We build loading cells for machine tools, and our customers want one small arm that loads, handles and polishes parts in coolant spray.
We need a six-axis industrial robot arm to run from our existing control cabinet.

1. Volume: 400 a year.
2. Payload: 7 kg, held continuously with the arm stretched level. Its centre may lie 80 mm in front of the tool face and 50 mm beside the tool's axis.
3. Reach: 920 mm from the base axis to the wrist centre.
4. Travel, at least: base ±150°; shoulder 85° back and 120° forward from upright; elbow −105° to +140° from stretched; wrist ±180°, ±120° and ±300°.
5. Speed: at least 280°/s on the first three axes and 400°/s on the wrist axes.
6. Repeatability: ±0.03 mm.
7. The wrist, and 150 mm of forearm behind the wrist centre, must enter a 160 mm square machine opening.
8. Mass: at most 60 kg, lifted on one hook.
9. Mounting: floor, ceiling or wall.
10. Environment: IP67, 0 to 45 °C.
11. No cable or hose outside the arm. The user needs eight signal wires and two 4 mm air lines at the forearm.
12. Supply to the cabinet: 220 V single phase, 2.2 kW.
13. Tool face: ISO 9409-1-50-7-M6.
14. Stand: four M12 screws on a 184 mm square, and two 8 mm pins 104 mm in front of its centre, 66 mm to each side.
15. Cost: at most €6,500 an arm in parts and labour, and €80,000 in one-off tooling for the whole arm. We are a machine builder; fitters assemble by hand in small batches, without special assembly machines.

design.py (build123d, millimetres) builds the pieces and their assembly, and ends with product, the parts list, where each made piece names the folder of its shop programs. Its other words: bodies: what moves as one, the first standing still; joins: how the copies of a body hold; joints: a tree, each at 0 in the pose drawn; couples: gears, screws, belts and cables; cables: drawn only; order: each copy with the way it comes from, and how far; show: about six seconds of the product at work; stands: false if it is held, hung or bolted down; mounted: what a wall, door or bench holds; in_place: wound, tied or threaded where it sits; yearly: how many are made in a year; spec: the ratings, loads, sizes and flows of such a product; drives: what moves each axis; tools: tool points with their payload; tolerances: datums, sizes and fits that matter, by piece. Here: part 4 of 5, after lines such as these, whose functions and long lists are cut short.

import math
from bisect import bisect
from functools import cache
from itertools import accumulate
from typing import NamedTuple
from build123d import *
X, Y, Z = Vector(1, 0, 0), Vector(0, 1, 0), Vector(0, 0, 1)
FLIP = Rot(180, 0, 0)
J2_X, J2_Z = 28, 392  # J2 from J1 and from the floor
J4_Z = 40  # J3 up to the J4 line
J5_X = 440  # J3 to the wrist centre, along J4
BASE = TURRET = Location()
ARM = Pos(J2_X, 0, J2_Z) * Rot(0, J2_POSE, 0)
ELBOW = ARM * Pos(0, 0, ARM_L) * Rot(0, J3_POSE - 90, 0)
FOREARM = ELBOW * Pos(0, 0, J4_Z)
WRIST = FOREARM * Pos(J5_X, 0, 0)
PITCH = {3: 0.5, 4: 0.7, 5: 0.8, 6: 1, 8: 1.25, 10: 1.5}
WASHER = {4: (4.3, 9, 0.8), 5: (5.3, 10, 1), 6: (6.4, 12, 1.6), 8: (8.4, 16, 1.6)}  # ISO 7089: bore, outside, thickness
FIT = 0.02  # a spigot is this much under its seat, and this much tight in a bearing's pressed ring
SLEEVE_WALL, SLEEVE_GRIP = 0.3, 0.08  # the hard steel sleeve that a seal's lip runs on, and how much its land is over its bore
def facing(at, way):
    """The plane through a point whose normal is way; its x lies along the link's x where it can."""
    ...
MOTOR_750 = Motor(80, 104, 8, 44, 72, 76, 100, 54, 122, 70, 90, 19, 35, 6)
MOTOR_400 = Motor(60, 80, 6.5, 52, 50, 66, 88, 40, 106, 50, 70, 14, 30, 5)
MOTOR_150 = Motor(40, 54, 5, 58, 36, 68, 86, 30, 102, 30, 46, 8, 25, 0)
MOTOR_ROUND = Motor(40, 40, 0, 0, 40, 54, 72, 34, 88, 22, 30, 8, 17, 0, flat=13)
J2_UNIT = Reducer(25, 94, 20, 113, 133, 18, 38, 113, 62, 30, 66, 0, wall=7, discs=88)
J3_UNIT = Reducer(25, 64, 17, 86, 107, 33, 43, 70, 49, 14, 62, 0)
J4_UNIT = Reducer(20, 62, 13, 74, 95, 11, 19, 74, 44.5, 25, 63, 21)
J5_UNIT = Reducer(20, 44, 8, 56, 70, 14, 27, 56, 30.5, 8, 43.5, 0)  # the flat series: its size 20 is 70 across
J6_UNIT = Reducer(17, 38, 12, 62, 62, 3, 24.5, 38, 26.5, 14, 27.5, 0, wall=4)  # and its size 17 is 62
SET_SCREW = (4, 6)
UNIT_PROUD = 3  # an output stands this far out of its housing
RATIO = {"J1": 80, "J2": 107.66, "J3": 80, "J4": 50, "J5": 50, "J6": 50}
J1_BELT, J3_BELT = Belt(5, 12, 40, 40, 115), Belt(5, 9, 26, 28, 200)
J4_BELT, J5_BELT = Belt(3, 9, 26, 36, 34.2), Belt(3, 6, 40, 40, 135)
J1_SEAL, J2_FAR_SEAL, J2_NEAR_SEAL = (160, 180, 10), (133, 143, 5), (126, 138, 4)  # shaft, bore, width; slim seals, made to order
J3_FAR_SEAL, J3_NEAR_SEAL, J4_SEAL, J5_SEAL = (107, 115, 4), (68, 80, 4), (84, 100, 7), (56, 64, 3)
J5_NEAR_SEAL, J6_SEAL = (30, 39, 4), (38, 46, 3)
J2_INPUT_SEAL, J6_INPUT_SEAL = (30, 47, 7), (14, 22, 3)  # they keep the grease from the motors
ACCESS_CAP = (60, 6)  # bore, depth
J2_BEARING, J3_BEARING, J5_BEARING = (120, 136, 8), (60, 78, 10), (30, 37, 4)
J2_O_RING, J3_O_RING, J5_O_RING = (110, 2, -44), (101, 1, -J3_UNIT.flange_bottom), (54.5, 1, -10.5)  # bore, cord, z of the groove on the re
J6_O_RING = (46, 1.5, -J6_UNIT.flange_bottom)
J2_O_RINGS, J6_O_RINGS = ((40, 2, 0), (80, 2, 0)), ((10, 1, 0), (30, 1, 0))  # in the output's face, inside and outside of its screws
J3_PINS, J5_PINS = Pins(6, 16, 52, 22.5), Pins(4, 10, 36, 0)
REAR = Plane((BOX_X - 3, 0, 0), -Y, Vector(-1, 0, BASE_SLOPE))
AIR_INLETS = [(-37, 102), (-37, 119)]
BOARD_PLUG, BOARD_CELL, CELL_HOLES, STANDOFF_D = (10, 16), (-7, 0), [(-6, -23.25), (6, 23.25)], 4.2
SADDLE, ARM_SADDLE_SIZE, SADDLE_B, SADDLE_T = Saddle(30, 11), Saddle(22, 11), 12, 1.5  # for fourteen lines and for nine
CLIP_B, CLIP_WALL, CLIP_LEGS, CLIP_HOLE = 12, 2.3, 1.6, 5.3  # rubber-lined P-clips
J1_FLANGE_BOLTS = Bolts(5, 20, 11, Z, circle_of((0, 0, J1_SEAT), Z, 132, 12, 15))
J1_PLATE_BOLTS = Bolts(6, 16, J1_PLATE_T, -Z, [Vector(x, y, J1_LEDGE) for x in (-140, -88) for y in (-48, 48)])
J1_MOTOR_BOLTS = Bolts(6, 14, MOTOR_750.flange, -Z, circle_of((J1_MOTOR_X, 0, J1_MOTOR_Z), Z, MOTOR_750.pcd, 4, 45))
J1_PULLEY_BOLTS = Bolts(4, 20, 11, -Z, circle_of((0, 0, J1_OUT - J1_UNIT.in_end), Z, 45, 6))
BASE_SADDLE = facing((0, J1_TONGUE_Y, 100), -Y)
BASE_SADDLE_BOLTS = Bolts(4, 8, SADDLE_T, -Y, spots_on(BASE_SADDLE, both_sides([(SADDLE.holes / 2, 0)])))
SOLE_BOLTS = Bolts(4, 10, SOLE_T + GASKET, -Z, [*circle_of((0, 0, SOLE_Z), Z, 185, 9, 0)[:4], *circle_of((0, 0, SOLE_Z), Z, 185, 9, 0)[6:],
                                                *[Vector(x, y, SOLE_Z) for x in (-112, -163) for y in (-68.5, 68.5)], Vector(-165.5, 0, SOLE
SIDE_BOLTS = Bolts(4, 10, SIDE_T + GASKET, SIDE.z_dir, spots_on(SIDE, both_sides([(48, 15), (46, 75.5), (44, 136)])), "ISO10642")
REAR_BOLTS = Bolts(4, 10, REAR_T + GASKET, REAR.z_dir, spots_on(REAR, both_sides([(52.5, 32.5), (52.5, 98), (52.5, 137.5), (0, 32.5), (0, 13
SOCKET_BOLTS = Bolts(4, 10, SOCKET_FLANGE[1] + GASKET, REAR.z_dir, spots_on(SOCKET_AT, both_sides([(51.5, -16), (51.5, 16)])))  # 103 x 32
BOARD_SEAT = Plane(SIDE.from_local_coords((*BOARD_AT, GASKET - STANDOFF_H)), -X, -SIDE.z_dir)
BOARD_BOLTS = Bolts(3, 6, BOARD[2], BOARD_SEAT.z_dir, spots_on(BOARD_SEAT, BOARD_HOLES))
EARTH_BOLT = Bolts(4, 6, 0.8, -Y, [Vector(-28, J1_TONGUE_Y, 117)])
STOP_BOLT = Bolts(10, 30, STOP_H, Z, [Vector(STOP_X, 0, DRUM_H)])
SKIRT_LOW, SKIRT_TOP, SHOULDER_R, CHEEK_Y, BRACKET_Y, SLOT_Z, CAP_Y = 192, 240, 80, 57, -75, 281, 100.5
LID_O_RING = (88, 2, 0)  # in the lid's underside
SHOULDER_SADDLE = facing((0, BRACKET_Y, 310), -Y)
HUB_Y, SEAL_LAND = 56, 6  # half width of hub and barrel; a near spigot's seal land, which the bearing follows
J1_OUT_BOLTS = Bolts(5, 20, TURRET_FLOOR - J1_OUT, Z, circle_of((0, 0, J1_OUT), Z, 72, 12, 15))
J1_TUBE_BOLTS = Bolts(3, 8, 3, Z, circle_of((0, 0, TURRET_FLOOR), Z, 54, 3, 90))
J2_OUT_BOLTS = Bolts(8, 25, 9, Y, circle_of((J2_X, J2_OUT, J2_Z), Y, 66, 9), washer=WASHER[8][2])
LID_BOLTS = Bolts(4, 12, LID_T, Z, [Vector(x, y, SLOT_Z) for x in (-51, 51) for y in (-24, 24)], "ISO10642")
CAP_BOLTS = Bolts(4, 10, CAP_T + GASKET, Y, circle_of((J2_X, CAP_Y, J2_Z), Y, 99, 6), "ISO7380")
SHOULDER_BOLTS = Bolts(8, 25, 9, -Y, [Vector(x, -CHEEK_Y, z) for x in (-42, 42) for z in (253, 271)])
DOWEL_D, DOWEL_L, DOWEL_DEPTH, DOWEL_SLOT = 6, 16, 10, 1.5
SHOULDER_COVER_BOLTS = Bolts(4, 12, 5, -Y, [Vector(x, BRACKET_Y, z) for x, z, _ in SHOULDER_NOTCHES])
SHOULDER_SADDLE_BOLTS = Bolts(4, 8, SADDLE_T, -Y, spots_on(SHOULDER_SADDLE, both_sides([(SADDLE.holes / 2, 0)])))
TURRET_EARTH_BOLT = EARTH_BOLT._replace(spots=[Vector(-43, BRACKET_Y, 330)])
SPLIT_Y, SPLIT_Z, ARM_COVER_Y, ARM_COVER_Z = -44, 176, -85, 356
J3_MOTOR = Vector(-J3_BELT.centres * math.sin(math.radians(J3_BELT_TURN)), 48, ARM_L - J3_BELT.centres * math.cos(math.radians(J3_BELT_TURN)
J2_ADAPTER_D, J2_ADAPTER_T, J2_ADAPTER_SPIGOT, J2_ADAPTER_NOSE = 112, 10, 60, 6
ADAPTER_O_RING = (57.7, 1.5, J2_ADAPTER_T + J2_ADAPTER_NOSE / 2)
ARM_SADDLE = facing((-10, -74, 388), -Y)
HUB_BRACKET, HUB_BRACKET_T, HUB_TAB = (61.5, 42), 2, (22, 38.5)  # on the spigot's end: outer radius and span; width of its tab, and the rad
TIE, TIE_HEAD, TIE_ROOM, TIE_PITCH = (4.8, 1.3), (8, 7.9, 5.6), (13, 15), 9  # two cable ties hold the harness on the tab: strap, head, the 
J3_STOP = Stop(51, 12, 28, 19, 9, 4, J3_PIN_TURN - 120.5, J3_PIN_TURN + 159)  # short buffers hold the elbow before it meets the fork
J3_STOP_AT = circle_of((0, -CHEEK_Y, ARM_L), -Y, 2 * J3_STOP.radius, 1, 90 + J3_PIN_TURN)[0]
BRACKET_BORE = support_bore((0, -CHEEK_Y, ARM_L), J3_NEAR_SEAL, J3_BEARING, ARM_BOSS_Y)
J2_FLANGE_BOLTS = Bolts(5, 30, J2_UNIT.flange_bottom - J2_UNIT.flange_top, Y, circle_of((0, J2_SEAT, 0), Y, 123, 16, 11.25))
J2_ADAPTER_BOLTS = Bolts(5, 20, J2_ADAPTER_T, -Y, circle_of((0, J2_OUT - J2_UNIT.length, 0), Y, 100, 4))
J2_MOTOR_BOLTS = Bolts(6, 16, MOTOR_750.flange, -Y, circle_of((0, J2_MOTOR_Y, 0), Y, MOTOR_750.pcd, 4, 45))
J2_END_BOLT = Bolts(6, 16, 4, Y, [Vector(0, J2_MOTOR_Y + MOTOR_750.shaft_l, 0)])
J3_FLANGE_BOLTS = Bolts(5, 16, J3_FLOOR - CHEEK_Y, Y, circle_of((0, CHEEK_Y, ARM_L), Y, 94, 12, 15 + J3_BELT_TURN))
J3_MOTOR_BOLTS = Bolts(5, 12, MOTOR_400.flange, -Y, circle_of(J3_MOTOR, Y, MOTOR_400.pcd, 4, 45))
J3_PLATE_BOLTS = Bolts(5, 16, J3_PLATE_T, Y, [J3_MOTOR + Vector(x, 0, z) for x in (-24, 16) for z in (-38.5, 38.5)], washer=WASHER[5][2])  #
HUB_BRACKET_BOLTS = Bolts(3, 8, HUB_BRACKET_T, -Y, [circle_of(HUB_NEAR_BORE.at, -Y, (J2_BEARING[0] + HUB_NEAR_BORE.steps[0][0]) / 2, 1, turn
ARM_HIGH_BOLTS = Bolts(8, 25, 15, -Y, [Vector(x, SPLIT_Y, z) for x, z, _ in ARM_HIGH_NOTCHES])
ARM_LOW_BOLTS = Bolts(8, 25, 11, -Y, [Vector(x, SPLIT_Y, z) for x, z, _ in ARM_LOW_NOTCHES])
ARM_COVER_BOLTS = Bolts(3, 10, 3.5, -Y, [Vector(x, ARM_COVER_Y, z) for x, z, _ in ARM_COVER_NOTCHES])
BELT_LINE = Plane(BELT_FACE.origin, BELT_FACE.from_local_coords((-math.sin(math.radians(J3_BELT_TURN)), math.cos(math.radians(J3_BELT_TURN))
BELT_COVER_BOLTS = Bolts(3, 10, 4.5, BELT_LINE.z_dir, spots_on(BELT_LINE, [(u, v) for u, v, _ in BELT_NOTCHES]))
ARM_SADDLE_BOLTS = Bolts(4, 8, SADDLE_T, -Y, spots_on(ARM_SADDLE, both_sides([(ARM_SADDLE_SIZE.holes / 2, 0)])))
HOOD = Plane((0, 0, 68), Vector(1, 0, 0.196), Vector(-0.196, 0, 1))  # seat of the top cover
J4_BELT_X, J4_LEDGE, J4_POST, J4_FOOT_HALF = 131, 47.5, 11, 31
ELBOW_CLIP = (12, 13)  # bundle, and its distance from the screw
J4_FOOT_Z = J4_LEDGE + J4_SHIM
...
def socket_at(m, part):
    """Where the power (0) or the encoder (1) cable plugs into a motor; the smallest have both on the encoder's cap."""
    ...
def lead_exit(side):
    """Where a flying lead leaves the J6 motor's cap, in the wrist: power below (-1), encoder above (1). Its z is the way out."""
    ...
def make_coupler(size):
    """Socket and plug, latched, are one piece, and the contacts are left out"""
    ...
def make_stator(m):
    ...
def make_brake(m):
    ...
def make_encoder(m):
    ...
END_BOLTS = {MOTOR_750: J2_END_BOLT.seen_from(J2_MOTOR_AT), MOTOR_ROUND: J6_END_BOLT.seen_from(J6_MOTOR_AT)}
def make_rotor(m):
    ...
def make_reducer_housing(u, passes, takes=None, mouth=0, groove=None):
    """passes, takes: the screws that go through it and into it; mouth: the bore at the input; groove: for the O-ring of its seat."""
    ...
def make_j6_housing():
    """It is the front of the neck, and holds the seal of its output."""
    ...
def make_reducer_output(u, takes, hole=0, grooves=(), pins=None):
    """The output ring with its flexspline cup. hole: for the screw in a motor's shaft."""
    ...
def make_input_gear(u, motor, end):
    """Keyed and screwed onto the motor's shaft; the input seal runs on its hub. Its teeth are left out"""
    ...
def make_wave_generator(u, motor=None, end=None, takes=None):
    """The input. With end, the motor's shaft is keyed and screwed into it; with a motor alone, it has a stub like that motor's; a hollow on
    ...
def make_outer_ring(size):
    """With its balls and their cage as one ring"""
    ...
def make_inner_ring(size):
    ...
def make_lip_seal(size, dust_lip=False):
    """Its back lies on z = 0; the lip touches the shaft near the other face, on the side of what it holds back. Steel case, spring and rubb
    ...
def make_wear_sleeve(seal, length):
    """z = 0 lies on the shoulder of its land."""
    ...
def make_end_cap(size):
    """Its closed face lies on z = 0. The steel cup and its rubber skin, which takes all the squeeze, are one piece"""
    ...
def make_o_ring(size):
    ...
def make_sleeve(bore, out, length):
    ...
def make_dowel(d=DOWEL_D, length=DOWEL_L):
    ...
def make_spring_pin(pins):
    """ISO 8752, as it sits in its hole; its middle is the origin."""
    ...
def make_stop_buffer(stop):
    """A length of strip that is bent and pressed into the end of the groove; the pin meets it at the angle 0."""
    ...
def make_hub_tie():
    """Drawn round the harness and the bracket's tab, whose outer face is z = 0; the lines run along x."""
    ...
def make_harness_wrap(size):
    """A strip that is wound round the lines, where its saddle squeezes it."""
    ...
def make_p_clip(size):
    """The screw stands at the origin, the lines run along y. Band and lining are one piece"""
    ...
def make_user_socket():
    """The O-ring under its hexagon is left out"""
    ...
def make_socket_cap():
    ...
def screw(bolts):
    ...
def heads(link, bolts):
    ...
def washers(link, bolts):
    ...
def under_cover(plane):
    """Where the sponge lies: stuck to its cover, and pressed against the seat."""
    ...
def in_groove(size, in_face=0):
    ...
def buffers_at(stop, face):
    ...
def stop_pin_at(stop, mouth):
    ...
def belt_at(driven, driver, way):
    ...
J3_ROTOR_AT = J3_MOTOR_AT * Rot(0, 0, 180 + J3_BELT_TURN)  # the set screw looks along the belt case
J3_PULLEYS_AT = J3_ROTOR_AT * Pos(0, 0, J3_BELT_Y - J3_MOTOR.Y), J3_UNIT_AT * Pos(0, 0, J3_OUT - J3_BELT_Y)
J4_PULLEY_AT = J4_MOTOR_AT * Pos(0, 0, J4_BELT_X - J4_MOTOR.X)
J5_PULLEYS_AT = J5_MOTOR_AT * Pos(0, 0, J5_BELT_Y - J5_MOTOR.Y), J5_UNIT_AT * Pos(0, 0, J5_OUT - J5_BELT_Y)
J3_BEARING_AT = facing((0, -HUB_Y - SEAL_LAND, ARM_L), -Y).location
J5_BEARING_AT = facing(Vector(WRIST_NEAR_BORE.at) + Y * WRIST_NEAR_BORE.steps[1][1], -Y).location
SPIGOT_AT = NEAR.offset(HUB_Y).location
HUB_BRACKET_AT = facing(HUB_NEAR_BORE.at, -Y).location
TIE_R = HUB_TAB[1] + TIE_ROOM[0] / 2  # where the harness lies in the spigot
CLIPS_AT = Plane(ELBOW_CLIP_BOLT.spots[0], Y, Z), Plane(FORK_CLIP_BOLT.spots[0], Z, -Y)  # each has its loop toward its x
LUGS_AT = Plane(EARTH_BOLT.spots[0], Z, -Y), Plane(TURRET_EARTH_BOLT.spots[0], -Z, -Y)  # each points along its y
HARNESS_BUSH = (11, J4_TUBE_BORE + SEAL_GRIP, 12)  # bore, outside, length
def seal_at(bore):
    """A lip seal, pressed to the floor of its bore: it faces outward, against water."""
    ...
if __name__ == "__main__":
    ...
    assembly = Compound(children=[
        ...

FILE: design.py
        *[p * screw(SHOULDER_BOLTS) for p in heads(TURRET, SHOULDER_BOLTS)],  # Shoulder bracket screw
        TURRET * under_cover(NEAR.offset(-BRACKET_Y)) * make_shoulder_gasket(),  # Shoulder gasket-1
        TURRET * make_shoulder_cover(),  # Shoulder cover-1
        *[p * screw(SHOULDER_COVER_BOLTS) for p in heads(TURRET, SHOULDER_COVER_BOLTS)],  # Shoulder cover screw
        # upper arm
        ARM * make_upper_arm(),  # Upper arm-1
        ARM * SPIGOT_AT * make_wear_sleeve(J2_NEAR_SEAL, SEAL_LAND),  # J2 wear sleeve-1
        ARM * HUB_BRACKET_AT * make_hub_bracket(),  # Hub bracket-1
        *[p * screw(HUB_BRACKET_BOLTS) for p in heads(ARM, HUB_BRACKET_BOLTS)],  # Hub bracket screw, thread lock

        *[ARM * HUB_BRACKET_AT * Pos(side * TIE_PITCH / 2, -TIE_R, HUB_BRACKET_T) * make_hub_tie() for side in (1, -1)],  # Hub tie
        ARM * J2_UNIT_AT * make_reducer_housing(J2_UNIT, J2_FLANGE_BOLTS.seen_from(J2_UNIT_AT), J2_ADAPTER_BOLTS.seen_from(J2_UNIT_AT), J2_ADAPTER_SPIGOT, o_ring_groove(*J2_O_RING)),  # J2 reducer housing-1
        ARM * J2_UNIT_AT * in_groove(J2_O_RING) * make_o_ring(J2_O_RING),  # J2 O ring-1
        ARM * J2_UNIT_AT * make_input_gear(J2_UNIT, MOTOR_750, J2_END_BOLT.seen_from(J2_UNIT_AT)),  # J2 input gear-1
        *[p * screw(J2_FLANGE_BOLTS) for p in heads(ARM, J2_FLANGE_BOLTS)],  # J2 reducer screw
        ARM * J2_MOTOR_AT * make_j2_motor_adapter(),  # J2 motor adapter-1
        ARM * J2_MOTOR_AT * in_groove(ADAPTER_O_RING) * make_o_ring(ADAPTER_O_RING),  # Adapter O ring-1
        ARM * J2_MOTOR_AT * Pos(0, 0, J2_ADAPTER_T + J2_ADAPTER_NOSE - J2_INPUT_SEAL[2]) * make_lip_seal(J2_INPUT_SEAL),  # J2 input seal-1
        *[p * screw(J2_ADAPTER_BOLTS) for p in heads(ARM, J2_ADAPTER_BOLTS)],  # J2 adapter screw
        *[p * screw(J2_MOTOR_BOLTS) for p in heads(ARM, J2_MOTOR_BOLTS)],  # J2 motor screw
        *[p * screw(J2_END_BOLT) for p in heads(ARM, J2_END_BOLT)],  # J2 shaft screw, thread lock
        ARM * facing(J3_MOTOR, Y).location * make_j3_motor_plate(),  # J3 motor plate-1
        ARM * J3_MOTOR_AT * make_stator(MOTOR_400),  # Motor 400 W stator-1
        ARM * J3_ROTOR_AT * make_rotor(MOTOR_400),  # Motor 400 W rotor-1
        ARM * J3_MOTOR_AT * make_brake(MOTOR_400),  # Motor 400 W brake-1
        ARM * J3_MOTOR_AT * make_encoder(MOTOR_400),  # Motor 400 W encoder-1
        *[p * screw(J3_MOTOR_BOLTS) for p in heads(ARM, J3_MOTOR_BOLTS)],  # J3 motor screw
        *[p * make_sleeve(*WASHER[5]) for p in washers(ARM, J3_PLATE_BOLTS)],  # J3 plate washer
        *[p * screw(J3_PLATE_BOLTS) for p in heads(ARM, J3_PLATE_BOLTS)],  # J3 plate screw, thread lock
        ARM * J3_PULLEYS_AT[0] * make_pulley(J3_BELT, J3_BELT.driver, MOTOR_400),  # J3 motor pulley-1
        ARM * J3_PULLEYS_AT[1] * make_pulley(J3_BELT, J3_BELT.driven, MOTOR_400, (-1, 1)),  # J3 driven pulley-1
        ARM * belt_at(J3_PULLEYS_AT[1].position, J3_PULLEYS_AT[0].position, Y) * make_belt(J3_BELT),  # J3 belt-1
        ARM * J3_UNIT_AT * make_reducer_housing(J3_UNIT, None, J3_FLANGE_BOLTS.seen_from(J3_UNIT_AT), groove=o_ring_groove(*J3_O_RING, in_face=1)),  # J3 reducer housing-1
        ARM * J3_UNIT_AT * in_groove(J3_O_RING, 1) * make_o_ring(J3_O_RING),  # J3 O ring-1
        ARM * J3_UNIT_AT * make_wave_generator(J3_UNIT, MOTOR_400),  # J3 wave generator-1
        *[p * screw(J3_FLANGE_BOLTS) for p in heads(ARM, J3_FLANGE_BOLTS)],  # J3 reducer screw
        ARM * under_cover(BELT_LINE) * make_belt_gasket(),  # Belt gasket-1
        ARM * BELT_LINE.location * make_belt_cover(),  # Belt cover-1
        *[p * screw(BELT_COVER_BOLTS) for p in heads(ARM, BELT_COVER_BOLTS)],  # Belt cover screw
        ARM * make_arm_bracket(),  # Arm bracket-1
        ARM * stop_pin_at(J3_STOP, J3_STOP_AT) * make_dowel(J3_STOP.pin, J3_STOP.length),  # J3 stop pin-1
        ARM * ARM_SADDLE.location * make_harness_saddle(ARM_SADDLE_SIZE),  # Arm saddle-1
        ARM * ARM_SADDLE.location * make_harness_wrap(ARM_SADDLE_SIZE),  # Arm harness wrap-1
        ARM * J3_BEARING_AT * make_outer_ring(J3_BEARING),  # J3 bearing outer ring-1
        ARM * J3_BEARING_AT * make_inner_ring(J3_BEARING),  # J3 bearing inner ring-1
        ARM * seal_at(BRACKET_BORE) * make_lip_seal(J3_NEAR_SEAL),  # J3 near seal-1
        *[p * screw(ARM_HIGH_BOLTS) for p in heads(ARM, ARM_HIGH_BOLTS)],  # Arm bracket upper screw
        *[p * screw(ARM_LOW_BOLTS) for p in heads(ARM, ARM_LOW_BOLTS)],  # Arm bracket lower screw
        ARM * under_cover(NEAR.offset(-ARM_COVER_Y)) * make_arm_gasket(),  # Arm gasket-1
        ARM * make_arm_cover(),  # Arm cover-1
        *[p * screw(ARM_COVER_BOLTS) for p in heads(ARM, ARM_COVER_BOLTS)],  # Arm cover screw
        # elbow
        ELBOW * make_elbow_housing(),  # Elbow housing-1
        ELBOW * SPIGOT_AT * make_wear_sleeve(J3_NEAR_SEAL, SEAL_LAND),  # J3 wear sleeve-1
        *[ELBOW * p * make_stop_buffer(J3_STOP) for p in buffers_at(J3_STOP, HUB_Y)],  # J3 stop buffer
        ELBOW * CLIPS_AT[0].location * make_p_clip(ELBOW_CLIP),  # Elbow clip-1
        *[p * screw(ELBOW_CLIP_BOLT) for p in (*heads(ELBOW, ELBOW_CLIP_BOLT), *heads(FOREARM, FORK_CLIP_BOLT))],  # Clip screw, thread lock
        ELBOW * seal_at(ELBOW_FAR_BORE) * make_lip_seal(J3_FAR_SEAL),  # J3 far seal-1
        ELBOW * J3_OUTPUT_AT * make_reducer_output(J3_UNIT, J3_OUT_BOLTS.seen_from(J3_OUTPUT_AT), pins=J3_PINS),  # J3 flexspline-1
        *[p * make_spring_pin(J3_PINS) for p in J3_PINS.places(ELBOW * J3_OUTPUT_AT)],  # J3 output pin
        *[p * make_sleeve(*WASHER[6]) for p in washers(ELBOW, J3_OUT_BOLTS)],  # J3 output washer
        *[p * screw(J3_OUT_BOLTS) for p in heads(ELBOW, J3_OUT_BOLTS)],  # J3 output screw
        ELBOW * J4_UNIT_AT * make_reducer_housing(J4_UNIT, J4_FLANGE_BOLTS.seen_from(J4_UNIT_AT)),  # J4 reducer housing-1
        ELBOW * J4_UNIT_AT * make_wave_generator(J4_UNIT),  # J4 wave generator-1
        *[p * screw(J4_FLANGE_BOLTS) for p in heads(ELBOW, J4_FLANGE_BOLTS)],  # J4 reducer screw
        ELBOW * seal_at(NOSE_BORE) * make_lip_seal(J4_SEAL),  # J4 seal-1
        ELBOW * J4_DRIVEN_AT * make_j4_driven_pulley(),  # J4 driven pulley-1
        *[ELBOW * Pos(0, p.Y, J4_LEDGE) * make_j4_bracket_shim() for p in J4_BRACKET_BOLTS.spots[:2]],  # J4 bracket shim
        ELBOW * Pos(0, 0, J4_FOOT_Z) * make_j4_motor_bracket(),  # J4 motor bracket-1
        *[p * make_stator(MOTOR_150) for p in (ELBOW * J4_MOTOR_AT, FOREARM * J5_MOTOR_AT)],  # Motor 150 W stator
        *[p * make_rotor(MOTOR_150) for p in (ELBOW * J4_MOTOR_AT, FOREARM * J5_MOTOR_AT)],  # Motor 150 W rotor
        *[p * make_brake(MOTOR_150) for p in (ELBOW * J4_MOTOR_AT, FOREARM * J5_MOTOR_AT)],  # Motor 150 W brake
        *[p * make_encoder(MOTOR_150) for p in (ELBOW * J4_MOTOR_AT, FOREARM * J5_MOTOR_AT)],  # Motor 150 W encoder
        *[p * screw(J4_MOTOR_BOLTS) for p in heads(ELBOW, J4_MOTOR_BOLTS)],  # J4 motor screw
        *[p * screw(J4_BRACKET_BOLTS) for p in heads(ELBOW, J4_BRACKET_BOLTS)],  # J4 bracket screw, thread lock
        ELBOW * J4_PULLEY_AT * make_pulley(J4_BELT, J4_BELT.driver, MOTOR_150, (-1,)),  # J4 motor pulley-1
        ELBOW * belt_at((J4_BELT_X, 0, J4_Z), J4_PULLEY_AT.position, X) * make_belt(J4_BELT),  # J4 belt-1
        ELBOW * under_cover(HOOD) * make_elbow_gasket(),  # Elbow gasket-1
        ELBOW * HOOD.location * make_elbow_cover(),  # Elbow cover-1
        *[p * screw(HOOD_BOLTS) for p in heads(ELBOW, HOOD_BOLTS)],  # Elbow cover screw
        # forearm
        FOREARM * make_forearm(),  # Forearm-1
        FOREARM * facing((FOREARM_X, 0, 0), -X).location * make_wear_sleeve(J4_SEAL, FOREARM_X - FOREARM_BORE.at[0]),  # J4 wear sleeve-1
        FOREARM * J4_OUTPUT_AT * make_reducer_output(J4_UNIT, J4_OUT_BOLTS.seen_from(J4_OUTPUT_AT)),  # J4 flexspline-1
        *[p * screw(J4_OUT_BOLTS) for p in heads(FOREARM, J4_OUT_BOLTS)],  # J4 output screw
        FOREARM * J4_TUBE_AT * make_j4_cable_tube(),  # J4 cable tube-1
        FOREARM * facing((J4_TUBE_NOSE, 0, 0), -X).location * make_sleeve(*HARNESS_BUSH),  # Harness bush-1
        FOREARM * CLIPS_AT[1].location * make_p_clip(FORK_CLIP),  # Fork clip-1
        FOREARM * COUPLERS_AT[POWER_COUPLER].location * make_coupler(POWER_COUPLER),  # J6 power coupler-1
        FOREARM * COUPLERS_AT[SIGNAL_COUPLER].location * make_coupler(SIGNAL_COUPLER),  # J6 encoder coupler-1
        *[p * screw(COUPLER_BOLTS) for p in heads(FOREARM, COUPLER_BOLTS)],  # Coupler screw, thread lock
        FOREARM * facing((FORK_X, 0, 0), X).location * make_end_cap(ACCESS_CAP),  # Access cap-1
        FOREARM * facing(J5_MOTOR, Y).location * make_j5_motor_plate(),  # J5 motor plate-1
        *[p * screw(J5_MOTOR_BOLTS) for p in heads(FOREARM, J5_MOTOR_BOLTS)],  # J5 motor screw
        *[p * make_sleeve(*WASHER[4]) for p in washers(FOREARM, J5_PLATE_BOLTS)],  # J5 plate washer
        *[p * screw(J5_PLATE_BOLTS) for p in heads(FOREARM, J5_PLATE_BOLTS)],  # J5 plate screw, thread lock
        FOREARM * J5_PULLEYS_AT[0] * make_pulley(J5_BELT, J5_BELT.driver, MOTOR_150, (-1, 1)),  # J5 motor pulley-1
        FOREARM * J5_PULLEYS_AT[1] * make_pulley(J5_BELT, J5_BELT.driven, MOTOR_150),  # J5 driven pulley-1
        FOREARM * belt_at(J5_PULLEYS_AT[1].position, J5_PULLEYS_AT[0].position, Y) * make_belt(J5_BELT),  # J5 belt-1
        FOREARM * J5_UNIT_AT * make_reducer_housing(J5_UNIT, J5_FLANGE_BOLTS.seen_from(J5_UNIT_AT), groove=o_ring_groove(*J5_O_RING)),  # J5 reducer housing-1
        FOREARM * J5_UNIT_AT * in_groove(J5_O_RING) * make_o_ring(J5_O_RING),  # J5 O ring-1
        FOREARM * J5_UNIT_AT * make_wave_generator(J5_UNIT, MOTOR_150),  # J5 wave generator-1
        *[p * screw(J5_FLANGE_BOLTS) for p in heads(FOREARM, J5_FLANGE_BOLTS)],  # J5 reducer screw, thread lock
        FOREARM * stop_pin_at(J5_STOP, J5_STOP_AT) * make_dowel(J5_STOP.pin, J5_STOP.length),  # J5 stop pin-1
        FOREARM * JOURNAL_AT * make_j5_journal(),  # J5 journal-1
        FOREARM * JOURNAL_AT * in_groove(JOURNAL_O_RING) * make_o_ring(JOURNAL_O_RING),  # Journal O ring-1
        *[p * screw(JOURNAL_BOLTS) for p in heads(FOREARM, JOURNAL_BOLTS)],  # Journal screw, thread lock
        FOREARM * Pos(USER_PAD[0], USER_Y, PAD_TOP) * make_user_socket(),  # User socket-1
        FOREARM * Pos(USER_PAD[0], USER_Y, PAD_TOP + 3) * make_socket_cap(),  # Socket cap-1
        FOREARM * under_cover(NEAR.offset(PANEL_Y)) * make_forearm_gasket(),  # Forearm gasket-1
        FOREARM * FLIP * under_cover(NEAR.offset(PANEL_Y)) * make_wrist_belt_gasket(),  # Wrist belt gasket-1
        FOREARM * make_forearm_cover(),  # Forearm cover-1
        FOREARM * FLIP * make_wrist_belt_cover(),  # Wrist belt cover-1
        *[p * screw(PANEL_BOLTS[side]) for side in (-1, 1) for p in heads(FOREARM, PANEL_BOLTS[side])],  # Forearm cover screw
        # wrist
        WRIST * make_wrist_body(),  # Wrist body-1
        *[WRIST * p * make_stop_buffer(J5_STOP) for p in buffers_at(J5_STOP, WRIST_Y)],  # J5 stop buffer
        WRIST * seal_at(WRIST_FAR_BORE) * make_lip_seal(J5_SEAL),  # J5 far seal-1
        WRIST * J5_OUTPUT_AT * make_reducer_output(J5_UNIT, J5_OUT_BOLTS.seen_from(J5_OUTPUT_AT), pins=J5_PINS),  # J5 flexspline-1
        *[p * make_spring_pin(J5_PINS) for p in J5_PINS.places(WRIST * J5_OUTPUT_AT)],  # J5 output pin
        *[p * screw(J5_OUT_BOLTS) for p in heads(WRIST, J5_OUT_BOLTS)],  # J5 output screw
        WRIST * J5_BEARING_AT * make_outer_ring(J5_BEARING),  # J5 bearing outer ring-1
        WRIST * J5_BEARING_AT * make_inner_ring(J5_BEARING),  # J5 bearing inner ring-1
        WRIST * seal_at(WRIST_NEAR_BORE) * make_lip_seal(J5_NEAR_SEAL),  # J5 near seal-1
        WRIST * J6_MOTOR_AT * make_stator(MOTOR_ROUND),  # J6 motor stator-1
        WRIST * J6_MOTOR_AT * make_rotor(MOTOR_ROUND),  # J6 motor rotor-1
        WRIST * J6_MOTOR_AT * make_brake(MOTOR_ROUND),  # J6 motor brake-1
        WRIST * J6_MOTOR_AT * make_encoder(MOTOR_ROUND),  # J6 motor encoder-1
        WRIST * J6_MOTOR_AT * make_j6_motor_adapter(),  # J6 motor adapter-1
        WRIST * J6_MOTOR_AT * in_groove(NECK_O_RING) * make_o_ring(NECK_O_RING),  # Neck O ring-1
        *[p * screw(J6_MOTOR_BOLTS) for p in heads(WRIST, J6_MOTOR_BOLTS)],  # J6 motor screw
        WRIST * J6_UNIT_AT * make_j6_housing(),  # J6 reducer housing-1
        WRIST * J6_UNIT_AT * in_groove(J6_O_RING, 1) * make_o_ring(J6_O_RING),  # J6 O ring-1
        WRIST * J6_UNIT_AT * Rot(0, 0, 180) * make_wave_generator(J6_UNIT, MOTOR_ROUND, J6_END_BOLT.seen_from(J6_UNIT_AT)),  # J6 wave generator-1
        WRIST * J6_UNIT_AT * make_reducer_output(J6_UNIT, J6_OUT_BOLTS.seen_from(J6_UNIT_AT), J6_HOLE, J6_O_RINGS),  # J6 flexspline-1
        WRIST * J6_UNIT_AT * Pos(0, 0, -J6_UNIT.length) * make_lip_seal(J6_INPUT_SEAL),  # J6 input seal-1
        WRIST * J6_UNIT_AT * in_groove(J6_O_RINGS[0], -1) * make_o_ring(J6_O_RINGS[0]),  # J6 inner O ring-1
        WRIST * J6_UNIT_AT * in_groove(J6_O_RINGS[1], -1) * make_o_ring(J6_O_RINGS[1]),  # J6 outer O ring-1
        *[p * screw(J6_END_BOLT) for p in heads(WRIST, J6_END_BOLT)],  # J6 shaft screw, thread lock
        *[p * screw(J6_FLANGE_BOLTS) for p in heads(WRIST, J6_FLANGE_BOLTS)],  # J6 reducer screw
        WRIST * J6_UNIT_AT * Pos(0, 0, -UNIT_PROUD - J6_SEAL[2]) * make_lip_seal(J6_SEAL),  # J6 seal-1
        WRIST * FLANGE_AT * make_tool_flange(),  # Tool flange-1
        *[p * screw(J6_OUT_BOLTS) for p in heads(WRIST, J6_OUT_BOLTS)],  # Tool flange screw
    ])


# ================================================================ the product
YELLOW, BLACK = "#f5a700 paint", "#1c1c1e paint"
CAST, BAR, SHEET, STEEL = "aluminium A356", "aluminium 6061-T6", "aluminium 5052-H32", "mild steel S235"
SCREWS = {
    "J1 reducer screw": [J1_FLANGE_BOLTS], "J1 pulley screw, thread lock": [J1_PULLEY_BOLTS], "J1 motor screw": [J1_MOTOR_BOLTS], "J1 plate screw": [J1_PLATE_BOLTS],
    "Saddle screw": [BASE_SADDLE_BOLTS, SHOULDER_SADDLE_BOLTS, ARM_SADDLE_BOLTS], "Earth screw": [EARTH_BOLT, TURRET_EARTH_BOLT], "J1 stop screw, thread sealant": [STOP_BOLT],
    "Bottom plate screw": [SOLE_BOLTS], "Side plate screw": [SIDE_BOLTS], "Board screw": [BOARD_BOLTS], "Rear plate screw": [REAR_BOLTS], "Connector screw": [SOCKET_BOLTS],
    "J1 output screw": [J1_OUT_BOLTS], "Tube screw, thread lock": [J1_TUBE_BOLTS, J4_TUBE_BOLTS], "Lid screw": [LID_BOLTS], "J2 output screw": [J2_OUT_BOLTS], "Shoulder cap screw": [CAP_BOLTS],
    "Shoulder bracket screw": [SHOULDER_BOLTS], "Shoulder cover screw": [SHOULDER_COVER_BOLTS],
    "J2 reducer screw": [J2_FLANGE_BOLTS], "J2 adapter screw": [J2_ADAPTER_BOLTS], "J2 motor screw": [J2_MOTOR_BOLTS], "J2 shaft screw, thread lock": [J2_END_BOLT],
    "J3 motor screw": [J3_MOTOR_BOLTS], "J3 plate screw, thread lock": [J3_PLATE_BOLTS], "J3 reducer screw": [J3_FLANGE_BOLTS], "Belt cover screw": [BELT_COVER_BOLTS],
    "Arm bracket upper screw": [ARM_HIGH_BOLTS], "Arm bracket lower screw": [ARM_LOW_BOLTS], "Arm cover screw": [ARM_COVER_BOLTS],
    "J3 output screw": [J3_OUT_BOLTS], "J4 reducer screw": [J4_FLANGE_BOLTS], "J4 motor screw": [J4_MOTOR_BOLTS], "J4 bracket screw, thread lock": [J4_BRACKET_BOLTS], "Elbow cover screw": [HOOD_BOLTS],
    "J4 output screw": [J4_OUT_BOLTS], "J5 motor screw": [J5_MOTOR_BOLTS], "J5 plate screw, thread lock": [J5_PLATE_BOLTS], "J5 reducer screw, thread lock": [J5_FLANGE_BOLTS],
    "Journal screw, thread lock": [JOURNAL_BOLTS], "Forearm cover screw": [PANEL_BOLTS[-1], PANEL_BOLTS[1]],
    "Clip screw, thread lock": [ELBOW_CLIP_BOLT, FORK_CLIP_BOLT], "Coupler screw, thread lock": [COUPLER_BOLTS], "Hub bracket screw, thread lock": [HUB_BRACKET_BOLTS],
    "J5 output screw": [J5_OUT_BOLTS], "J6 motor screw": [J6_MOTOR_BOLTS], "J6 shaft screw, thread lock": [J6_END_BOLT], "J6 reducer screw": [J6_FLANGE_BOLTS], "Tool flange screw": [J6_OUT_BOLTS]}
DRIVE_SCREWS = [name for name in SCREWS if "output" in name or "reducer" in name or "flange" in name]  # class 12.9, locked and torqued
WASHERS = {"J2 output washer": J2_OUT_BOLTS, "J3 output washer": J3_OUT_BOLTS, "J3 plate washer": J3_PLATE_BOLTS, "J5 plate washer": J5_PLATE_BOLTS}

O_RINGS = {"Lid": LID_O_RING, "J2": J2_O_RING, "J2 inner": J2_O_RINGS[0], "J2 outer": J2_O_RINGS[1], "Adapter": ADAPTER_O_RING, "J3": J3_O_RING, "J5": J5_O_RING, "Journal": JOURNAL_O_RING,
           "Neck": NECK_O_RING, "J6": J6_O_RING, "J6 inner": J6_O_RINGS[0], "J6 outer": J6_O_RINGS[1]}
STRAIN_WAVE, CYCLOIDAL = ("reducer housing", "flexspline", "wave generator"), ("reducer housing", "carrier", "input gear")


def xyz(v):
    return [round(c, 4) for c in Vector(v)]


def point(link, *p):
    return xyz(Plane(link).from_local_coords(Vector(*p)))


def toward(link, v):
    return xyz(Plane(link).from_local_coords(Vector(v)) - link.position)


def copies(*names):
    """A copy's name, or all the copies of a set of screws or washers."""
    count = lambda n: sum(len(b.spots) for b in SCREWS[n]) if n in SCREWS else len(WASHERS[n].spots) if n in WASHERS else 1
    return [c for n in names for c in ([n] if "-" in n or "@" in n else [f"{n}-{k + 1}" for k in range(count(n))])]


def numbered(name, *numbers):
    return [f"{name}-{k}" for k in numbers]


def motor_parts(name, k=1, rotor=True):
    return [f"{name} {part}-{k}" for part in ("stator", "brake", "encoder", "rotor")[:3 + rotor]]


def reducer_parts(axis):
    return copies(*[f"{axis} {part}" for part in (CYCLOIDAL if axis == "J2" else STRAIN_WAVE)])


def bearing_parts(axis):
    return copies(f"{axis} bearing outer ring", f"{axis} bearing inner ring")


def thread(d, pitch, start, end, male=False):
    return {"male": male, "d": d, "pitch": pitch, "from": xyz(start), "to": xyz(end)}


def threads(bolts, place, most=99):
    b = bolts.seen_from(place)
    return [thread(b.m, PITCH[b.m], p, p - b.way * min(b.thread, most)) for p in b.spots]


def made(material, finish, *names):
    return {n: {"folder": n.lower().replace(" ", "_"), "material": material, "finish": finish} for n in names}


def bought(name, material, finish, grams, tapped_holes=None):
    return {"bought": name, "material": material, "finish": finish, "grams": grams, **({"threads": tapped_holes} if tapped_holes else {})}


def motor(name, m, watts, torque, rpm, brake, grams, face=None):
    sold = f"AC servo motor {watts} W, 220 V, {m.frame} mm {'frame' if m.square else 'round, flying leads'}, {torque} N m rated, {round(3 * torque, 2)} N m peak, {rpm} rpm at most, brake {brake} N m 24 V, multi-turn absolute encoder"
    share = lambda part: round(grams * part)
    return {f"{name} stator": bought(sold, "electrical steel", "black paint", share(0.58), face), f"{name} brake": bought(sold, "steel", "grey steel", share(0.2)),
            f"{name} rotor": bought(sold, "steel", "bright steel", share(0.18), threads(END_BOLTS[m], Location()) if m in END_BOLTS else None),
            f"{name} encoder": bought(sold, "PBT-GF30", "dark red plastic", share(0.04))}


def reducer(axis, u, kind, torque, grams, output, housing=None, generator=None, finish="grey steel", input_share=0.14):
    sold = f"strain wave reducer with crossed roller bearing, sealed {kind} unit {u.size}, {RATIO[axis]} to 1, {torque} N m" + (f", bore {u.bore}" if u.bore else "")
    return {f"{axis} reducer housing": bought(sold, "alloy steel", finish, round((0.76 - input_share) * grams), housing), f"{axis} flexspline": bought(sold, "bearing steel", "bright steel", round(0.24 * grams), output),
            f"{axis} wave generator": bought(sold, "alloy steel", "bright steel", round(input_share * grams), generator)}


def cycloidal(axis, u, torque, grams, output, housing):
    sold = f"cycloidal reducer with main bearings and input gear, size {u.size}, {RATIO[axis]} to 1, {torque} N m"
    return {f"{axis} reducer housing": bought(sold, "alloy steel", "grey steel", round(0.48 * grams), housing), f"{axis} carrier": bought(sold, "alloy steel", "bright steel", round(0.48 * grams), output),
            f"{axis} input gear": bought(sold, "alloy steel", "bright steel", round(0.04 * grams))}


def bearing(axis, size, kilonewtons, grams, clearance="C3"):
    sold = "thin section bearing {} x {} x {}, radial, sealed, clearance {}, {} kN".format(*size, clearance, kilonewtons)
    return {f"{axis} bearing outer ring": bought(sold, "bearing steel", "ground steel", round(0.6 * grams)), f"{axis} bearing inner ring": bought(sold, "bearing steel", "ground steel", round(0.4 * grams))}


def pulley(belt, teeth, m, flanges, grams):
    return bought(f"timing pulley HTD {belt.pitch}M, {teeth} teeth, {belt.width} mm belt, hubless, {flanges}, bore {m.shaft}", "aluminium", "aluminium", grams,
                  [thread(SET_SCREW[0], PITCH[SET_SCREW[0]], (pitch_radius(belt, teeth) - 1, 0, 0), (m.shaft / 2, 0, 0))])


def belt(b, grams):
    return {**bought(f"timing belt round-tooth {b.pitch} mm ({b.pitch}M), {b.width} wide, endless, {belt_length(b)} long, {belt_length(b) // b.pitch} teeth", "rubber", "black rubber", grams), "flexible": True}


def seal(size, grams, kind="A"):
    return bought("rotary shaft seal {} x {} x {}, type {}, nbr".format(*size, kind), "rubber", "black rubber", grams)


def buffer(size, grams, finish="black rubber"):
    return bought("buffer strip {} x {} x {}, polyurethane 90 Shore A".format(*size), "rubber", finish, grams)


def sleeve(size, grams):
    return bought(f"shaft wear sleeve {size[0]} outside, wall {SLEEVE_WALL}, hard stainless steel, plunge ground", "stainless steel", "ground steel", grams)


def put(names, link, way, travel):
    return {"put": copies(*([names] if isinstance(names, str) else names)), "from": toward(link, way), "travel": travel}


def start(*names):
    return {"put": copies(*names)}


def drive_in(name, link, part=None):
    """The step that puts a set of screws in."""
    sets = SCREWS[name]
    b, first = sets[part or 0], sum(len(s.spots) for s in sets[:part or 0])
    return put(copies(name)[first:first + len(b.spots)], link, b.way, b.length + 1)


def group(name, *steps):
    return {"group": name, "steps": list(steps)}


def covered(gasket_name, cover, screws, link, way, part=None, travel=40):
    return [put(gasket_name, link, way, travel), put(cover, link, way, travel), drive_in(screws, link, part)]


def lined(gasket_name, cover, screws, link, way, part=None, travel=40):
    """A sponge gasket is stuck to its cover, where the rests locate it, and goes on with it."""
    return [group(cover.lower(), start(cover), put(gasket_name, link, -way, 10)), put(f"@{cover.lower()}", link, way, travel), drive_in(screws, link, part)]


def looped(name):
    return {"put": copies(name), "in_place": "threaded"}


def stretched(name):
    """An O-ring is stretched over its pilot into the groove."""
    return {"put": copies(name), "in_place": "opened"}


def saddled(wrap, saddle, link, way, part, travel=20):
    """The harness is wrapped and laid on its seat, and the saddle closes on it."""
    return [put(wrap, link, way, travel), put(saddle, link, way, travel), drive_in("Saddle screw", link, part)]


def washed(washer, screws, link):
    return [put(washer, link, WASHERS[washer].way, 20), drive_in(screws, link)]


def pulley_on(name, k, place, way=Z):
    return [put(name, place, way, 30), put(f"Pulley set screw, thread lock-{k}", place, X, 30)]


def joined(how, *pairs):
    return [[*copies(*pair), how] for pair in pairs]


def hinge(name, on, moves, link, at, axis, span=None):
    return {"name": name, "type": "hinge", "on": on, "moves": moves, "at": point(link, at), "axis": toward(link, axis), **({"range": span} if span else {})}


def geared(axis, follower, sign):
    return {"follows": follower, "drive": axis, "ratio": sign * RATIO[axis], "between": reducer_parts(axis)[:0:-1], "unit": True}


def belted(axis, driver, driven):
    return {"follows": f"{axis} motor", "drive": f"{axis} input", "between": copies(driver, driven), "belt": f"{axis} belt-1"}


def driven(axis, name, k, rated, peak, speed):
    return {"joint": axis, "by": [f"{name} stator-{k}", f"{name} rotor-{k}"], "rated": rated, "peak": peak, "speed": speed, "brake": True}


IN_LINE = 0.04  # position of the seats that carry one axis between a reducer and its support bearing: their offsets add up to 0.035, which that bearing's play takes
HUB_IN_LINE = 0.07  # the J2 reducer's pilot is too wide for a boring head, and is milled in the spigot's set-up: J2's offsets add up to 0.045, and its bearing has C4 play
PRONG_IN_LINE = 0.05  # the J3 reducer's pilot, an arm's length from the J2 spigot: J3's offsets add up to 0.04


def fit(at, d, size="H7", position=0.05, ra=1.6):
    return {"at": xyz(at), "d": round(d, 3), "size": size, **({"position": position} if position else {}), "ra": ra}


def seat(bore, k=0, size="H7", position=0.05):
    """A step of a bore that locates a reducer or a bearing."""
    d, depth = bore.steps[k]
    return fit(Vector(bore.at) - bore.way * (depth - 1), d, size, position)


def seal_seat(bore, k=0):
    """A step that takes a seal."""
    return seat(bore, k, "H8", 0.08)


def land(at, size):
    """The seat of a wear sleeve."""
    return fit(at, land_d(size), [-0.03, 0.03], 0.08)


def spigot_fits(seal_size, bearing_size, position=IN_LINE):
    """The land and the bearing seat of a near spigot. A seat that is its piece's datum has no position."""
    return land((0, -HUB_Y - 2, 0), seal_size), fit((0, -HUB_Y - SEAL_LAND - 2, 0), bearing_size[0] + FIT, "js7", position, 0.8)


def pin_holes(spots, way, d=DOWEL_D, position=0.04):
    return [fit(Vector(p) - way * 4, d, position=position) for p in spots]


def drawn(*features):
    return {"general": "ISO 2768-mK", "features": list(features)}


# ---------------------------------------------------------------- harness
# Supply: the cabinet, which is left out, takes 220 V single phase and holds six drives, the 24 V supply and the two-channel stop circuit,
# which cuts the drives and drops the brakes. All of it comes in at the base connector, whose four modules are A (8 poles, 16 A),
# B (12 poles, 10 A), C (24 poles, 5 A) and D (27 poles, screened; the encoder cables' screens end on its shell).
#   Rail             Source                   Current                    Poles    Load and line
#   220 V, 3 phase   drives 1 and 2           4.8 A, 14.4 A peak each    A: 6     J1 and J2 motors, power line 4 x 0.75 + 2 x 0.2
#   220 V, 3 phase   drive 3                  2.8 A, 8.4 A peak          B: 3     J3 motor, power line 4 x 0.5 + 2 x 0.2
#   220 V, 3 phase   drives 4, 5 and 6        1.6 A, 4.8 A peak at most  B: 9     J4, J5 and J6 motors, power line 4 x 0.25 + 2 x 0.14
#   24 V             one brake output an axis 0.45 A, 0.3 A at the wrist C: 12    the six brakes, on the small pair of their power lines
#   24 V             user inputs and outputs  2 A                        C: 8     user socket on the forearm, signal line 8 x 0.14
#   5 V and data     each drive's feedback    0.15 A each                D: 24    the six encoders, encoder line 3 x 2 x 0.1 under a served screen
#   3.6 V            battery board            0.3 mA                     none     the encoders' turn counters: battery lead 6 x 2 x 0.1, crimped behind the connector to the encoder lines' third pairs
#   PE               connector                                           frame    a lead each to the lugs in base and turret; the power lines' fourth cores earth each motor, and with it the link that it is screwed to
#   Air, 6 bar       two ports on the rear plate                                  two ports on the forearm, 4 mm polyurethane tube
# No line is a jacketed cable. Each is a bunch of loose, finely stranded cores with 0.2 mm of ETFE (600 V), greased, in an open braided sleeve, so that every core slides and bends by itself.
# The cores measure 1.5 (0.75 mm2), 1.3 (0.5), 1 (0.25 and 0.2), 0.8 (0.14) and 0.65 (0.1). The J6 motor has flying leads, with one coupler for power and brake and another for the encoder.
# The lines are fixed at both ends of each stretch that moves. J1 twists them between the saddles of base and shoulder. J2 rolls a loop between the shoulder's saddle and the hub bracket.
# J3 winds a loop in the elbow's barrel, between the arm's saddle and the elbow clip. J4 twists them from there to the bush in its tube's nose. J5 winds a spiral behind the fork clip.
POWER_750, POWER_400, POWER_WRIST, SIGNAL_D, AIR_D = 4.5, 4, 3.2, 3, 4  # diameters of the lines
LOOP_OUT, LOOP_IN = (58, -106), (TIE_R, -62.5)  # the legs of the J2 loop, one on the turret and one on the arm: radius, y


class Station(NamedTuple):
    """A place that the harness passes: round, or flat in two rows along side, or drawn tight by a clip."""
    body: str
    at: tuple
    way: tuple
    side: tuple
    flat: bool = False
    tight: bool = False


def in_saddle(body, seat, size):
    """The harness enters and leaves a saddle."""
    return [Station(body, seat.from_local_coords((0, v, size.height / 2)), Z, X, True) for v in (-SADDLE_B / 2, SADDLE_B / 2)]


def in_loop(radius, y, angle, way, side):
    """A place of the J2 loop, at an angle from upright toward the front; way and side are (onward, y, outward)."""
    out = Z.rotate(Axis.Y, angle)
    frame = Plane(Vector(J2_X, y, J2_Z) + out * radius, Y.cross(out), out)
    return Station("turret", frame.origin, *[frame.from_local_coords(v) - frame.origin for v in (way, side)])


def gripped(body, at, way, side, length):
    """The harness enters and leaves a clip or a pair of ties."""
    return [Station(body, Vector(at) + way * (end * length / 2), way, side, tight=True) for end in (-1, 1)]


def in_clip(seat, size):
    return seat.from_local_coords((size[1], 0, size[0] / 2 + CLIP_WALL))


LINKS = {"base": BASE, "turret": TURRET, "upper arm": ARM, "elbow": ELBOW, "forearm": FOREARM, "wrist": WRIST}
TO_SHOULDER = [Station("base", (-172, 24, 66), X, -Z, True), Station("base", (-148, 36, 66), (1, 1, 0), -Z, True), Station("base", (-112, 51, 64), (1, 0, -0.1), -Z, True),
               Station("base", (-62, 29, 46), (0.85, -0.5, -0.25), -Z), Station("base", (-14, 8, 53), (0.7, -0.15, 0.7), (1, 0, -1)),
               *in_saddle("base", BASE_SADDLE, SADDLE), Station("base", (0, 0, 150), Z, X),
               Station("turret", (0, 0, 232), Z, X), Station("turret", (0, -27, 259), -Y, X), Station("turret", (0, -57, 257), -Y, X, True),
               Station("turret", (0, -83.5, 283), Z, X, True), *in_saddle("turret", SHOULDER_SADDLE, SADDLE)]
# The J2 loop is a U whose legs lie round the motor. Its bend rolls half as far as the arm turns, and keeps its radius of 22.
TO_HUB = [*TO_SHOULDER, Station("turret", (16, -97, 339), (0.65, -0.6, 0.4), (0.7, 0.3, -0.65)), in_loop(*LOOP_OUT, 135, -X, Z), in_loop(*LOOP_OUT, 108, -X, Z), in_loop(56, LOOP_OUT[1], 78, (-1, 0, -0.15), Z),
          in_loop(48, -85, 50, (0, 1, -0.2), Z), in_loop(*LOOP_IN, 80, X, Z), in_loop(*LOOP_IN, 116, X, Z), *gripped("upper arm", (0, LOOP_IN[1], -TIE_R), -X, -Z, TIE_PITCH + TIE[0])]
TO_ARM = [*TO_HUB, Station("upper arm", (-31, -54, -33), (-0.65, 0.5, 0.6), (-0.65, 0, -0.75)), Station("upper arm", (-50, -37, -13), (-0.4, 0.4, 0.85), (-1, 0, -0.3)), Station("upper arm", (-58, -29, 16), (-0.05, 0.2, 1), -X),
          Station("upper arm", (-50, -22, 64), (0.35, 0.15, 0.93), -X), Station("upper arm", (-22, -12, 126), (0.3, 0.1, 1), (-0.3, 1, 0))]
TO_ELBOW = [*TO_ARM, Station("upper arm", (-2, -8, 186), (0.35, -0.1, 1), Y),
            Station("upper arm", (3.5, -39.5, 244), (-0.05, -0.7, 0.75), (-0.1, 1, 0.4), True), Station("upper arm", (-21, -64.5, 290), (-0.5, -0.5, 0.95), (-1.15, 0.25, 0), True),
            Station("upper arm", (-15, -76, 360), (0.15, -0.15, 1), -X, True), in_saddle("upper arm", ARM_SADDLE, ARM_SADDLE_SIZE)[1]._replace(side=-X), Station("upper arm", (-3, -81, 430), Z, -X, True),
            Station("upper arm", (0, -60, 452), Y, -X),
            Station("elbow", (8, -33, -8), (0.3, 0.7, -0.65), (1, 0, 0.4)), Station("elbow", (6, -21, -36), (-0.65, 0.2, -0.75), (0.75, 0, -0.65)), Station("elbow", (-28, -15, -33), (-0.7, 0.15, 0.7), (-0.7, 0, -0.7)),
            Station("elbow", (-47, -10, 14), (0, 0.1, 1), -X), *gripped("elbow", in_clip(CLIPS_AT[0], ELBOW_CLIP), X, Z, CLIP_B)]
TO_FOREARM = [*TO_ELBOW, Station("elbow", (34, -4, 43), (1, 0.04, -0.06), Z), Station("elbow", (114, 0, J4_Z), X, Z), Station("forearm", (J4_TUBE_NOSE, 0, 0), X, Z)]


def plugged(body, place, m, part, lean=(0, 0, 0)):
    """The end of a cable in its socket on a motor; with lean, the plug is an angled one."""
    return body, Plane(place).from_local_coords(socket_at(m, part)), Vector(lean) - Plane(place).x_dir


def lead(d, finish, *points):
    return {"d": d, "finish": finish, "through": [[body, point(LINKS[body], at), xyz(Vector(toward(LINKS[body], way)).normalized())] for body, at, way in points]}


def along(run, ring, column, row):
    """A cable's points in the harness. ring: its place in the round bundle, 0 in the middle, 1 to 6 round that, 7 to 12 outside; a half lies between two."""
    loose = (0, 0) if not ring else (3.5, 60 * ring) if ring < 7 else (5.8, 60 * ring + 30)
    points = []
    for s in run:
        way = Vector(s.way).normalized()
        r, turn = loose[0] * (0.75 if s.tight else 1), loose[1]
        u, v = (3.8 * column, 1.8 * row) if s.flat else (r * math.cos(math.radians(turn)), r * math.sin(math.radians(turn)))
        across = Plane(s.at, Vector(s.side) - way * way.dot(Vector(s.side)), way)
        points.append((s.body, across.from_local_coords((u, v)), way))
    return points


def j1_lead(part):
    z, out = plugged("base", J1_MOTOR_AT, MOTOR_750, part)[1].Z, 7 * part
    return [("base", (-172, -22, 70 - 10 * part), X), ("base", (-146, -37, 68 - 14 * part), (1, -1, -0.2)), ("base", (-112, -50, z + 14), (1, 0, -0.2)), ("base", (-64, -50, z + 6), (1, 0, -0.1)),
            ("base", (-38 + out, -25, z + 1), Y), ("base", (-64, 0, z), -X), plugged("base", J1_MOTOR_AT, MOTOR_750, part)]


def j2_tail(part):
    """On round the motor to its sockets at the rear."""
    y = Plane(J2_STATOR_AT).from_local_coords(socket_at(MOTOR_750, part)).Y
    return [("upper arm", (-36, (LOOP_IN[1] + y) / 2 - 2, -31), (-0.7, -0.6 - 0.5 * part, 0.65)), plugged("upper arm", J2_STATOR_AT, MOTOR_750, part, (0, -0.5, 1.6))]


def j3_tail(part):
    """A slack bow toward the belt's side, so that the motor comes out far enough to be unplugged."""
    x, y, z = Plane(J3_MOTOR_AT).from_local_coords(socket_at(MOTOR_400, part))
    return [("upper arm", (-28 - 8 * part, 22, 160), (-0.2, 0.5, 0.85)), ("upper arm", (-36 - 8 * part, 6, 196), (0.1, -1, 0.4)), ("upper arm", (x, y + 18, z - 14 + 4 * part), (0.2, -1, 0.25)),
            plugged("upper arm", J3_MOTOR_AT, MOTOR_400, part, (0, -1 - part, 0))]


def j4_tail(part):
    """Up the near side, to the motor's cap."""
    x, y, z = Plane(J4_MOTOR_AT).from_local_coords(socket_at(MOTOR_150, part))
    return [("elbow", (x - 14, y - 2, z - 12 + 2 * part), (0.6, -0.3, 0.75)), plugged("elbow", J4_MOTOR_AT, MOTOR_150, part, (1.6, 0, 0.6))]


def j5_tail(part):
    """Over the motor to its sockets, which lie open under the near cover."""
    return [("forearm", (272 + 4 * part, -14 + 4 * part, 18 + 4 * part), (1, -0.8, 0.7)), ("forearm", (289 + 11 * part, -37, 28), (0.6, -1, -0.1)), plugged("forearm", J5_MOTOR_AT, MOTOR_150, part, (1, -1.3, 0))]


def in_coupler(part, end):
    """The J6 motor's power (0) or encoder (1) line in its coupler: the harness's end (-1), or the motor's (1)."""
    size = (POWER_COUPLER, SIGNAL_COUPLER)[part]
    return "forearm", COUPLERS_AT[size].origin + X * end * size.length / 2 - Y * size.height / 2, X


def j6_tail(part):
    """Under the J5 motor, and out at the near window to the coupler."""
    return [("forearm", (272, -12, -19 + 3.5 * part), (1, -0.8, -0.6)), ("forearm", (303, -43, -26 + 3.5 * part), (1, -0.65, 0.2 * part)), in_coupler(part, -1)]


def j6_lead(part):
    """The motor's own lead: from the coupler to the fork clip, once round the J5 axis as a spiral that winds and unwinds, through the journal and back along the motor."""
    side, exit = 2 * part - 1, lead_exit(2 * part - 1)
    spiral = [((0, -52, -25), X), ((24, -52, 0), Z), ((-3, -51.5, 26.5), -X), ((-21, -52, 10), (0.15, 0, -1)), ((-4, -44, -3), (0.8, 1, -0.1))]
    beside = lambda x, more=0: X * x + exit.z_dir * (LEAD_WAY[1] + more)
    return [in_coupler(part, 1), *[("forearm", in_clip(CLIPS_AT[1], FORK_CLIP) + Vector(end * CLIP_B / 2, 0, 1.7 * side), X) for end in (-1, 1)],
            *[("forearm", Vector(at) + Vector(J5_X, -1.7 * side), way) for at, way in spiral],
            ("wrist", (-4.5, -23.5, 6.5 * side), (-0.6, 0.6, 0.55 * side)), ("wrist", beside(-22, 0.5), -X), ("wrist", exit.origin, -X - exit.z_dir * 0.6)]


def to_pad(y, under=12):
    return [("forearm", (USER_PAD[0] - 1, 0.5 * y, 20), (0.3, y / 40, 1)), ("forearm", (USER_PAD[0], y, PAD_TOP - under), Z)]


def air_line(k, ring, column):
    u, v = AIR_INLETS[k]
    return lead(AIR_D, "blue plastic", ("base", REAR.from_local_coords((u, v, -6)), (1, 0.3, 0)), ("base", (-130, 50, v - 6), (1, 0.1, -0.4)), ("base", (-92, 46, 72 + 6 * k), (1, -0.3, -0.8)),
                *along(TO_FOREARM[3:], ring, column, 1), *to_pad(AIR_Y[k], 10))


def in_lug(body, k):
    """The end of a lead in the barrel of an earth lug."""
    return body, LUGS_AT[k].from_local_coords((0, 13, 2.2)), -LUGS_AT[k].y_dir


POWER, SIGNAL, EARTH = "orange rubber", "black rubber", "#9bb821 rubber"
CABLES = [
    lead(POWER_750, POWER, *j1_lead(0)),  # J1 motor and brake
    lead(SIGNAL_D, SIGNAL, *j1_lead(1)),  # J1 encoder
    lead(POWER_750, POWER, *along(TO_HUB, 12, 3, 1), *j2_tail(0)),  # J2
    lead(SIGNAL_D, SIGNAL, *along(TO_HUB, 11, 3, -1), *j2_tail(1)),
    lead(POWER_400, POWER, *along(TO_ARM, 8, -3, 1), *j3_tail(0)),  # J3
    lead(SIGNAL_D, SIGNAL, *along(TO_ARM, 9, -3, -1), *j3_tail(1)),
    lead(POWER_WRIST, POWER, *along(TO_ELBOW, 7, 2, 1), *j4_tail(0)),  # J4
    lead(SIGNAL_D, SIGNAL, *along(TO_ELBOW, 10, 2, -1), *j4_tail(1)),
    lead(POWER_WRIST, POWER, *along(TO_FOREARM, 1, 1, 1), *j5_tail(0)),  # J5
    lead(SIGNAL_D, SIGNAL, *along(TO_FOREARM, 2, -1, 1), *j5_tail(1)),
    lead(POWER_WRIST, POWER, *along(TO_FOREARM, 4, -1, -1), *j6_tail(0)),  # J6
    lead(SIGNAL_D, SIGNAL, *along(TO_FOREARM, 5, 1, -1), *j6_tail(1)),
    lead(POWER_WRIST, POWER, *j6_lead(0)), lead(SIGNAL_D, SIGNAL, *j6_lead(1)),
    lead(SIGNAL_D, "grey rubber", *along(TO_FOREARM, 0, 0, -1), *to_pad(USER_Y)),  # user signals
    air_line(0, 3, 0), air_line(1, 6, -2),
    lead(4, "red rubber", ("base", BOARD_SEAT.from_local_coords((*BOARD_PLUG, 8)), BOARD_SEAT.z_dir), ("base", (20, -50, 92), (1, 0.3, -0.2)), ("base", (40, -52, 66), (0, 0, -1)),
         ("base", (10, -58, 46), -X), ("base", (-50, -60, 66), (-1, 0.1, 0.35)), ("base", (-112, -52, 78), -X),
         ("base", (-146, -41, 78), (-1, 1, 0)), ("base", (-172, -28, 78), -X)),  # battery lead, with a loop so that the side plate comes away
    lead(3, EARTH, ("base", (-172, -31, 56), X), ("base", (-146, -44, 70), (1, -0.9, 0.7)), ("base", (-100, -55, 98), (1, 0, 0.4)), ("base", (-66, -36, 113), (0.5, 1, 0.2)),
         ("base", (-56, 0, 117), (0.4, 1, 0)), in_lug("base", 0)),  # earth, 2.5 mm2
    lead(2.5, EARTH, *along(TO_SHOULDER, 8.5, -2, -1), ("turret", (-17, -79, 328), (-1, 0.2, 0.5)), in_lug("turret", 1)),  # the turret's earth, 1.5 mm2
]

product = {
    "name": "Six-axis industrial robot arm, 7 kg payload, 920 mm reach",
    "yearly": 400,
    "pieces": {
        **made(CAST, BLACK, "Base"),
        **made(CAST, YELLOW, "Turret", "Shoulder bracket", "Shoulder cover", "Upper arm", "Arm bracket", "Arm cover", "Belt cover", "Elbow housing", "Elbow cover", "Forearm", "Forearm cover", "Wrist belt cover", "Wrist body"),
        **made(STEEL, BLACK, "Side plate", "Rear plate", "Bottom plate"),
        **made(STEEL, YELLOW, "Turret lid"),
        **made(SHEET, YELLOW, "Shoulder cap"),
        **made(SHEET, "aluminium", "J5 motor plate"),
        **made(STEEL, "zinc steel", "J1 motor plate", "J3 motor plate"),
        **made("steel DC01", "zinc steel", "Harness saddle", "Arm saddle", "Hub bracket"),
        **made("stainless steel 304", "stainless steel", "J4 bracket shim"),
        **made(BAR, "aluminium", "J2 motor adapter", "J4 motor bracket"),
        **made(BAR, "grey anodised aluminium", "J1 driven pulley", "J4 driven pulley"),
        **made(BAR, YELLOW, "J6 motor adapter"),
        **made("acetal (POM)", "white plastic", "J1 cable tube", "J4 cable tube"),
        **made("steel C45", "blackened steel", "Tool flange", "J5 journal"),
        **made("rubber NBR", "black rubber", *[f"{n} gasket" for n in ("Side", "Rear", "Connector", "Bottom", "Cap")]),
        **made("foam", "black foam", *[f"{n} gasket" for n in ("Shoulder", "Arm", "Belt", "Elbow", "Forearm", "Wrist belt")]),  # closed-cell NBR sponge, self-adhesive on one side
        **made("FR4", "green plastic", "Battery board"),
        **motor("Motor 750 W", MOTOR_750, 750, 2.39, 6000, 3.2, 2900),
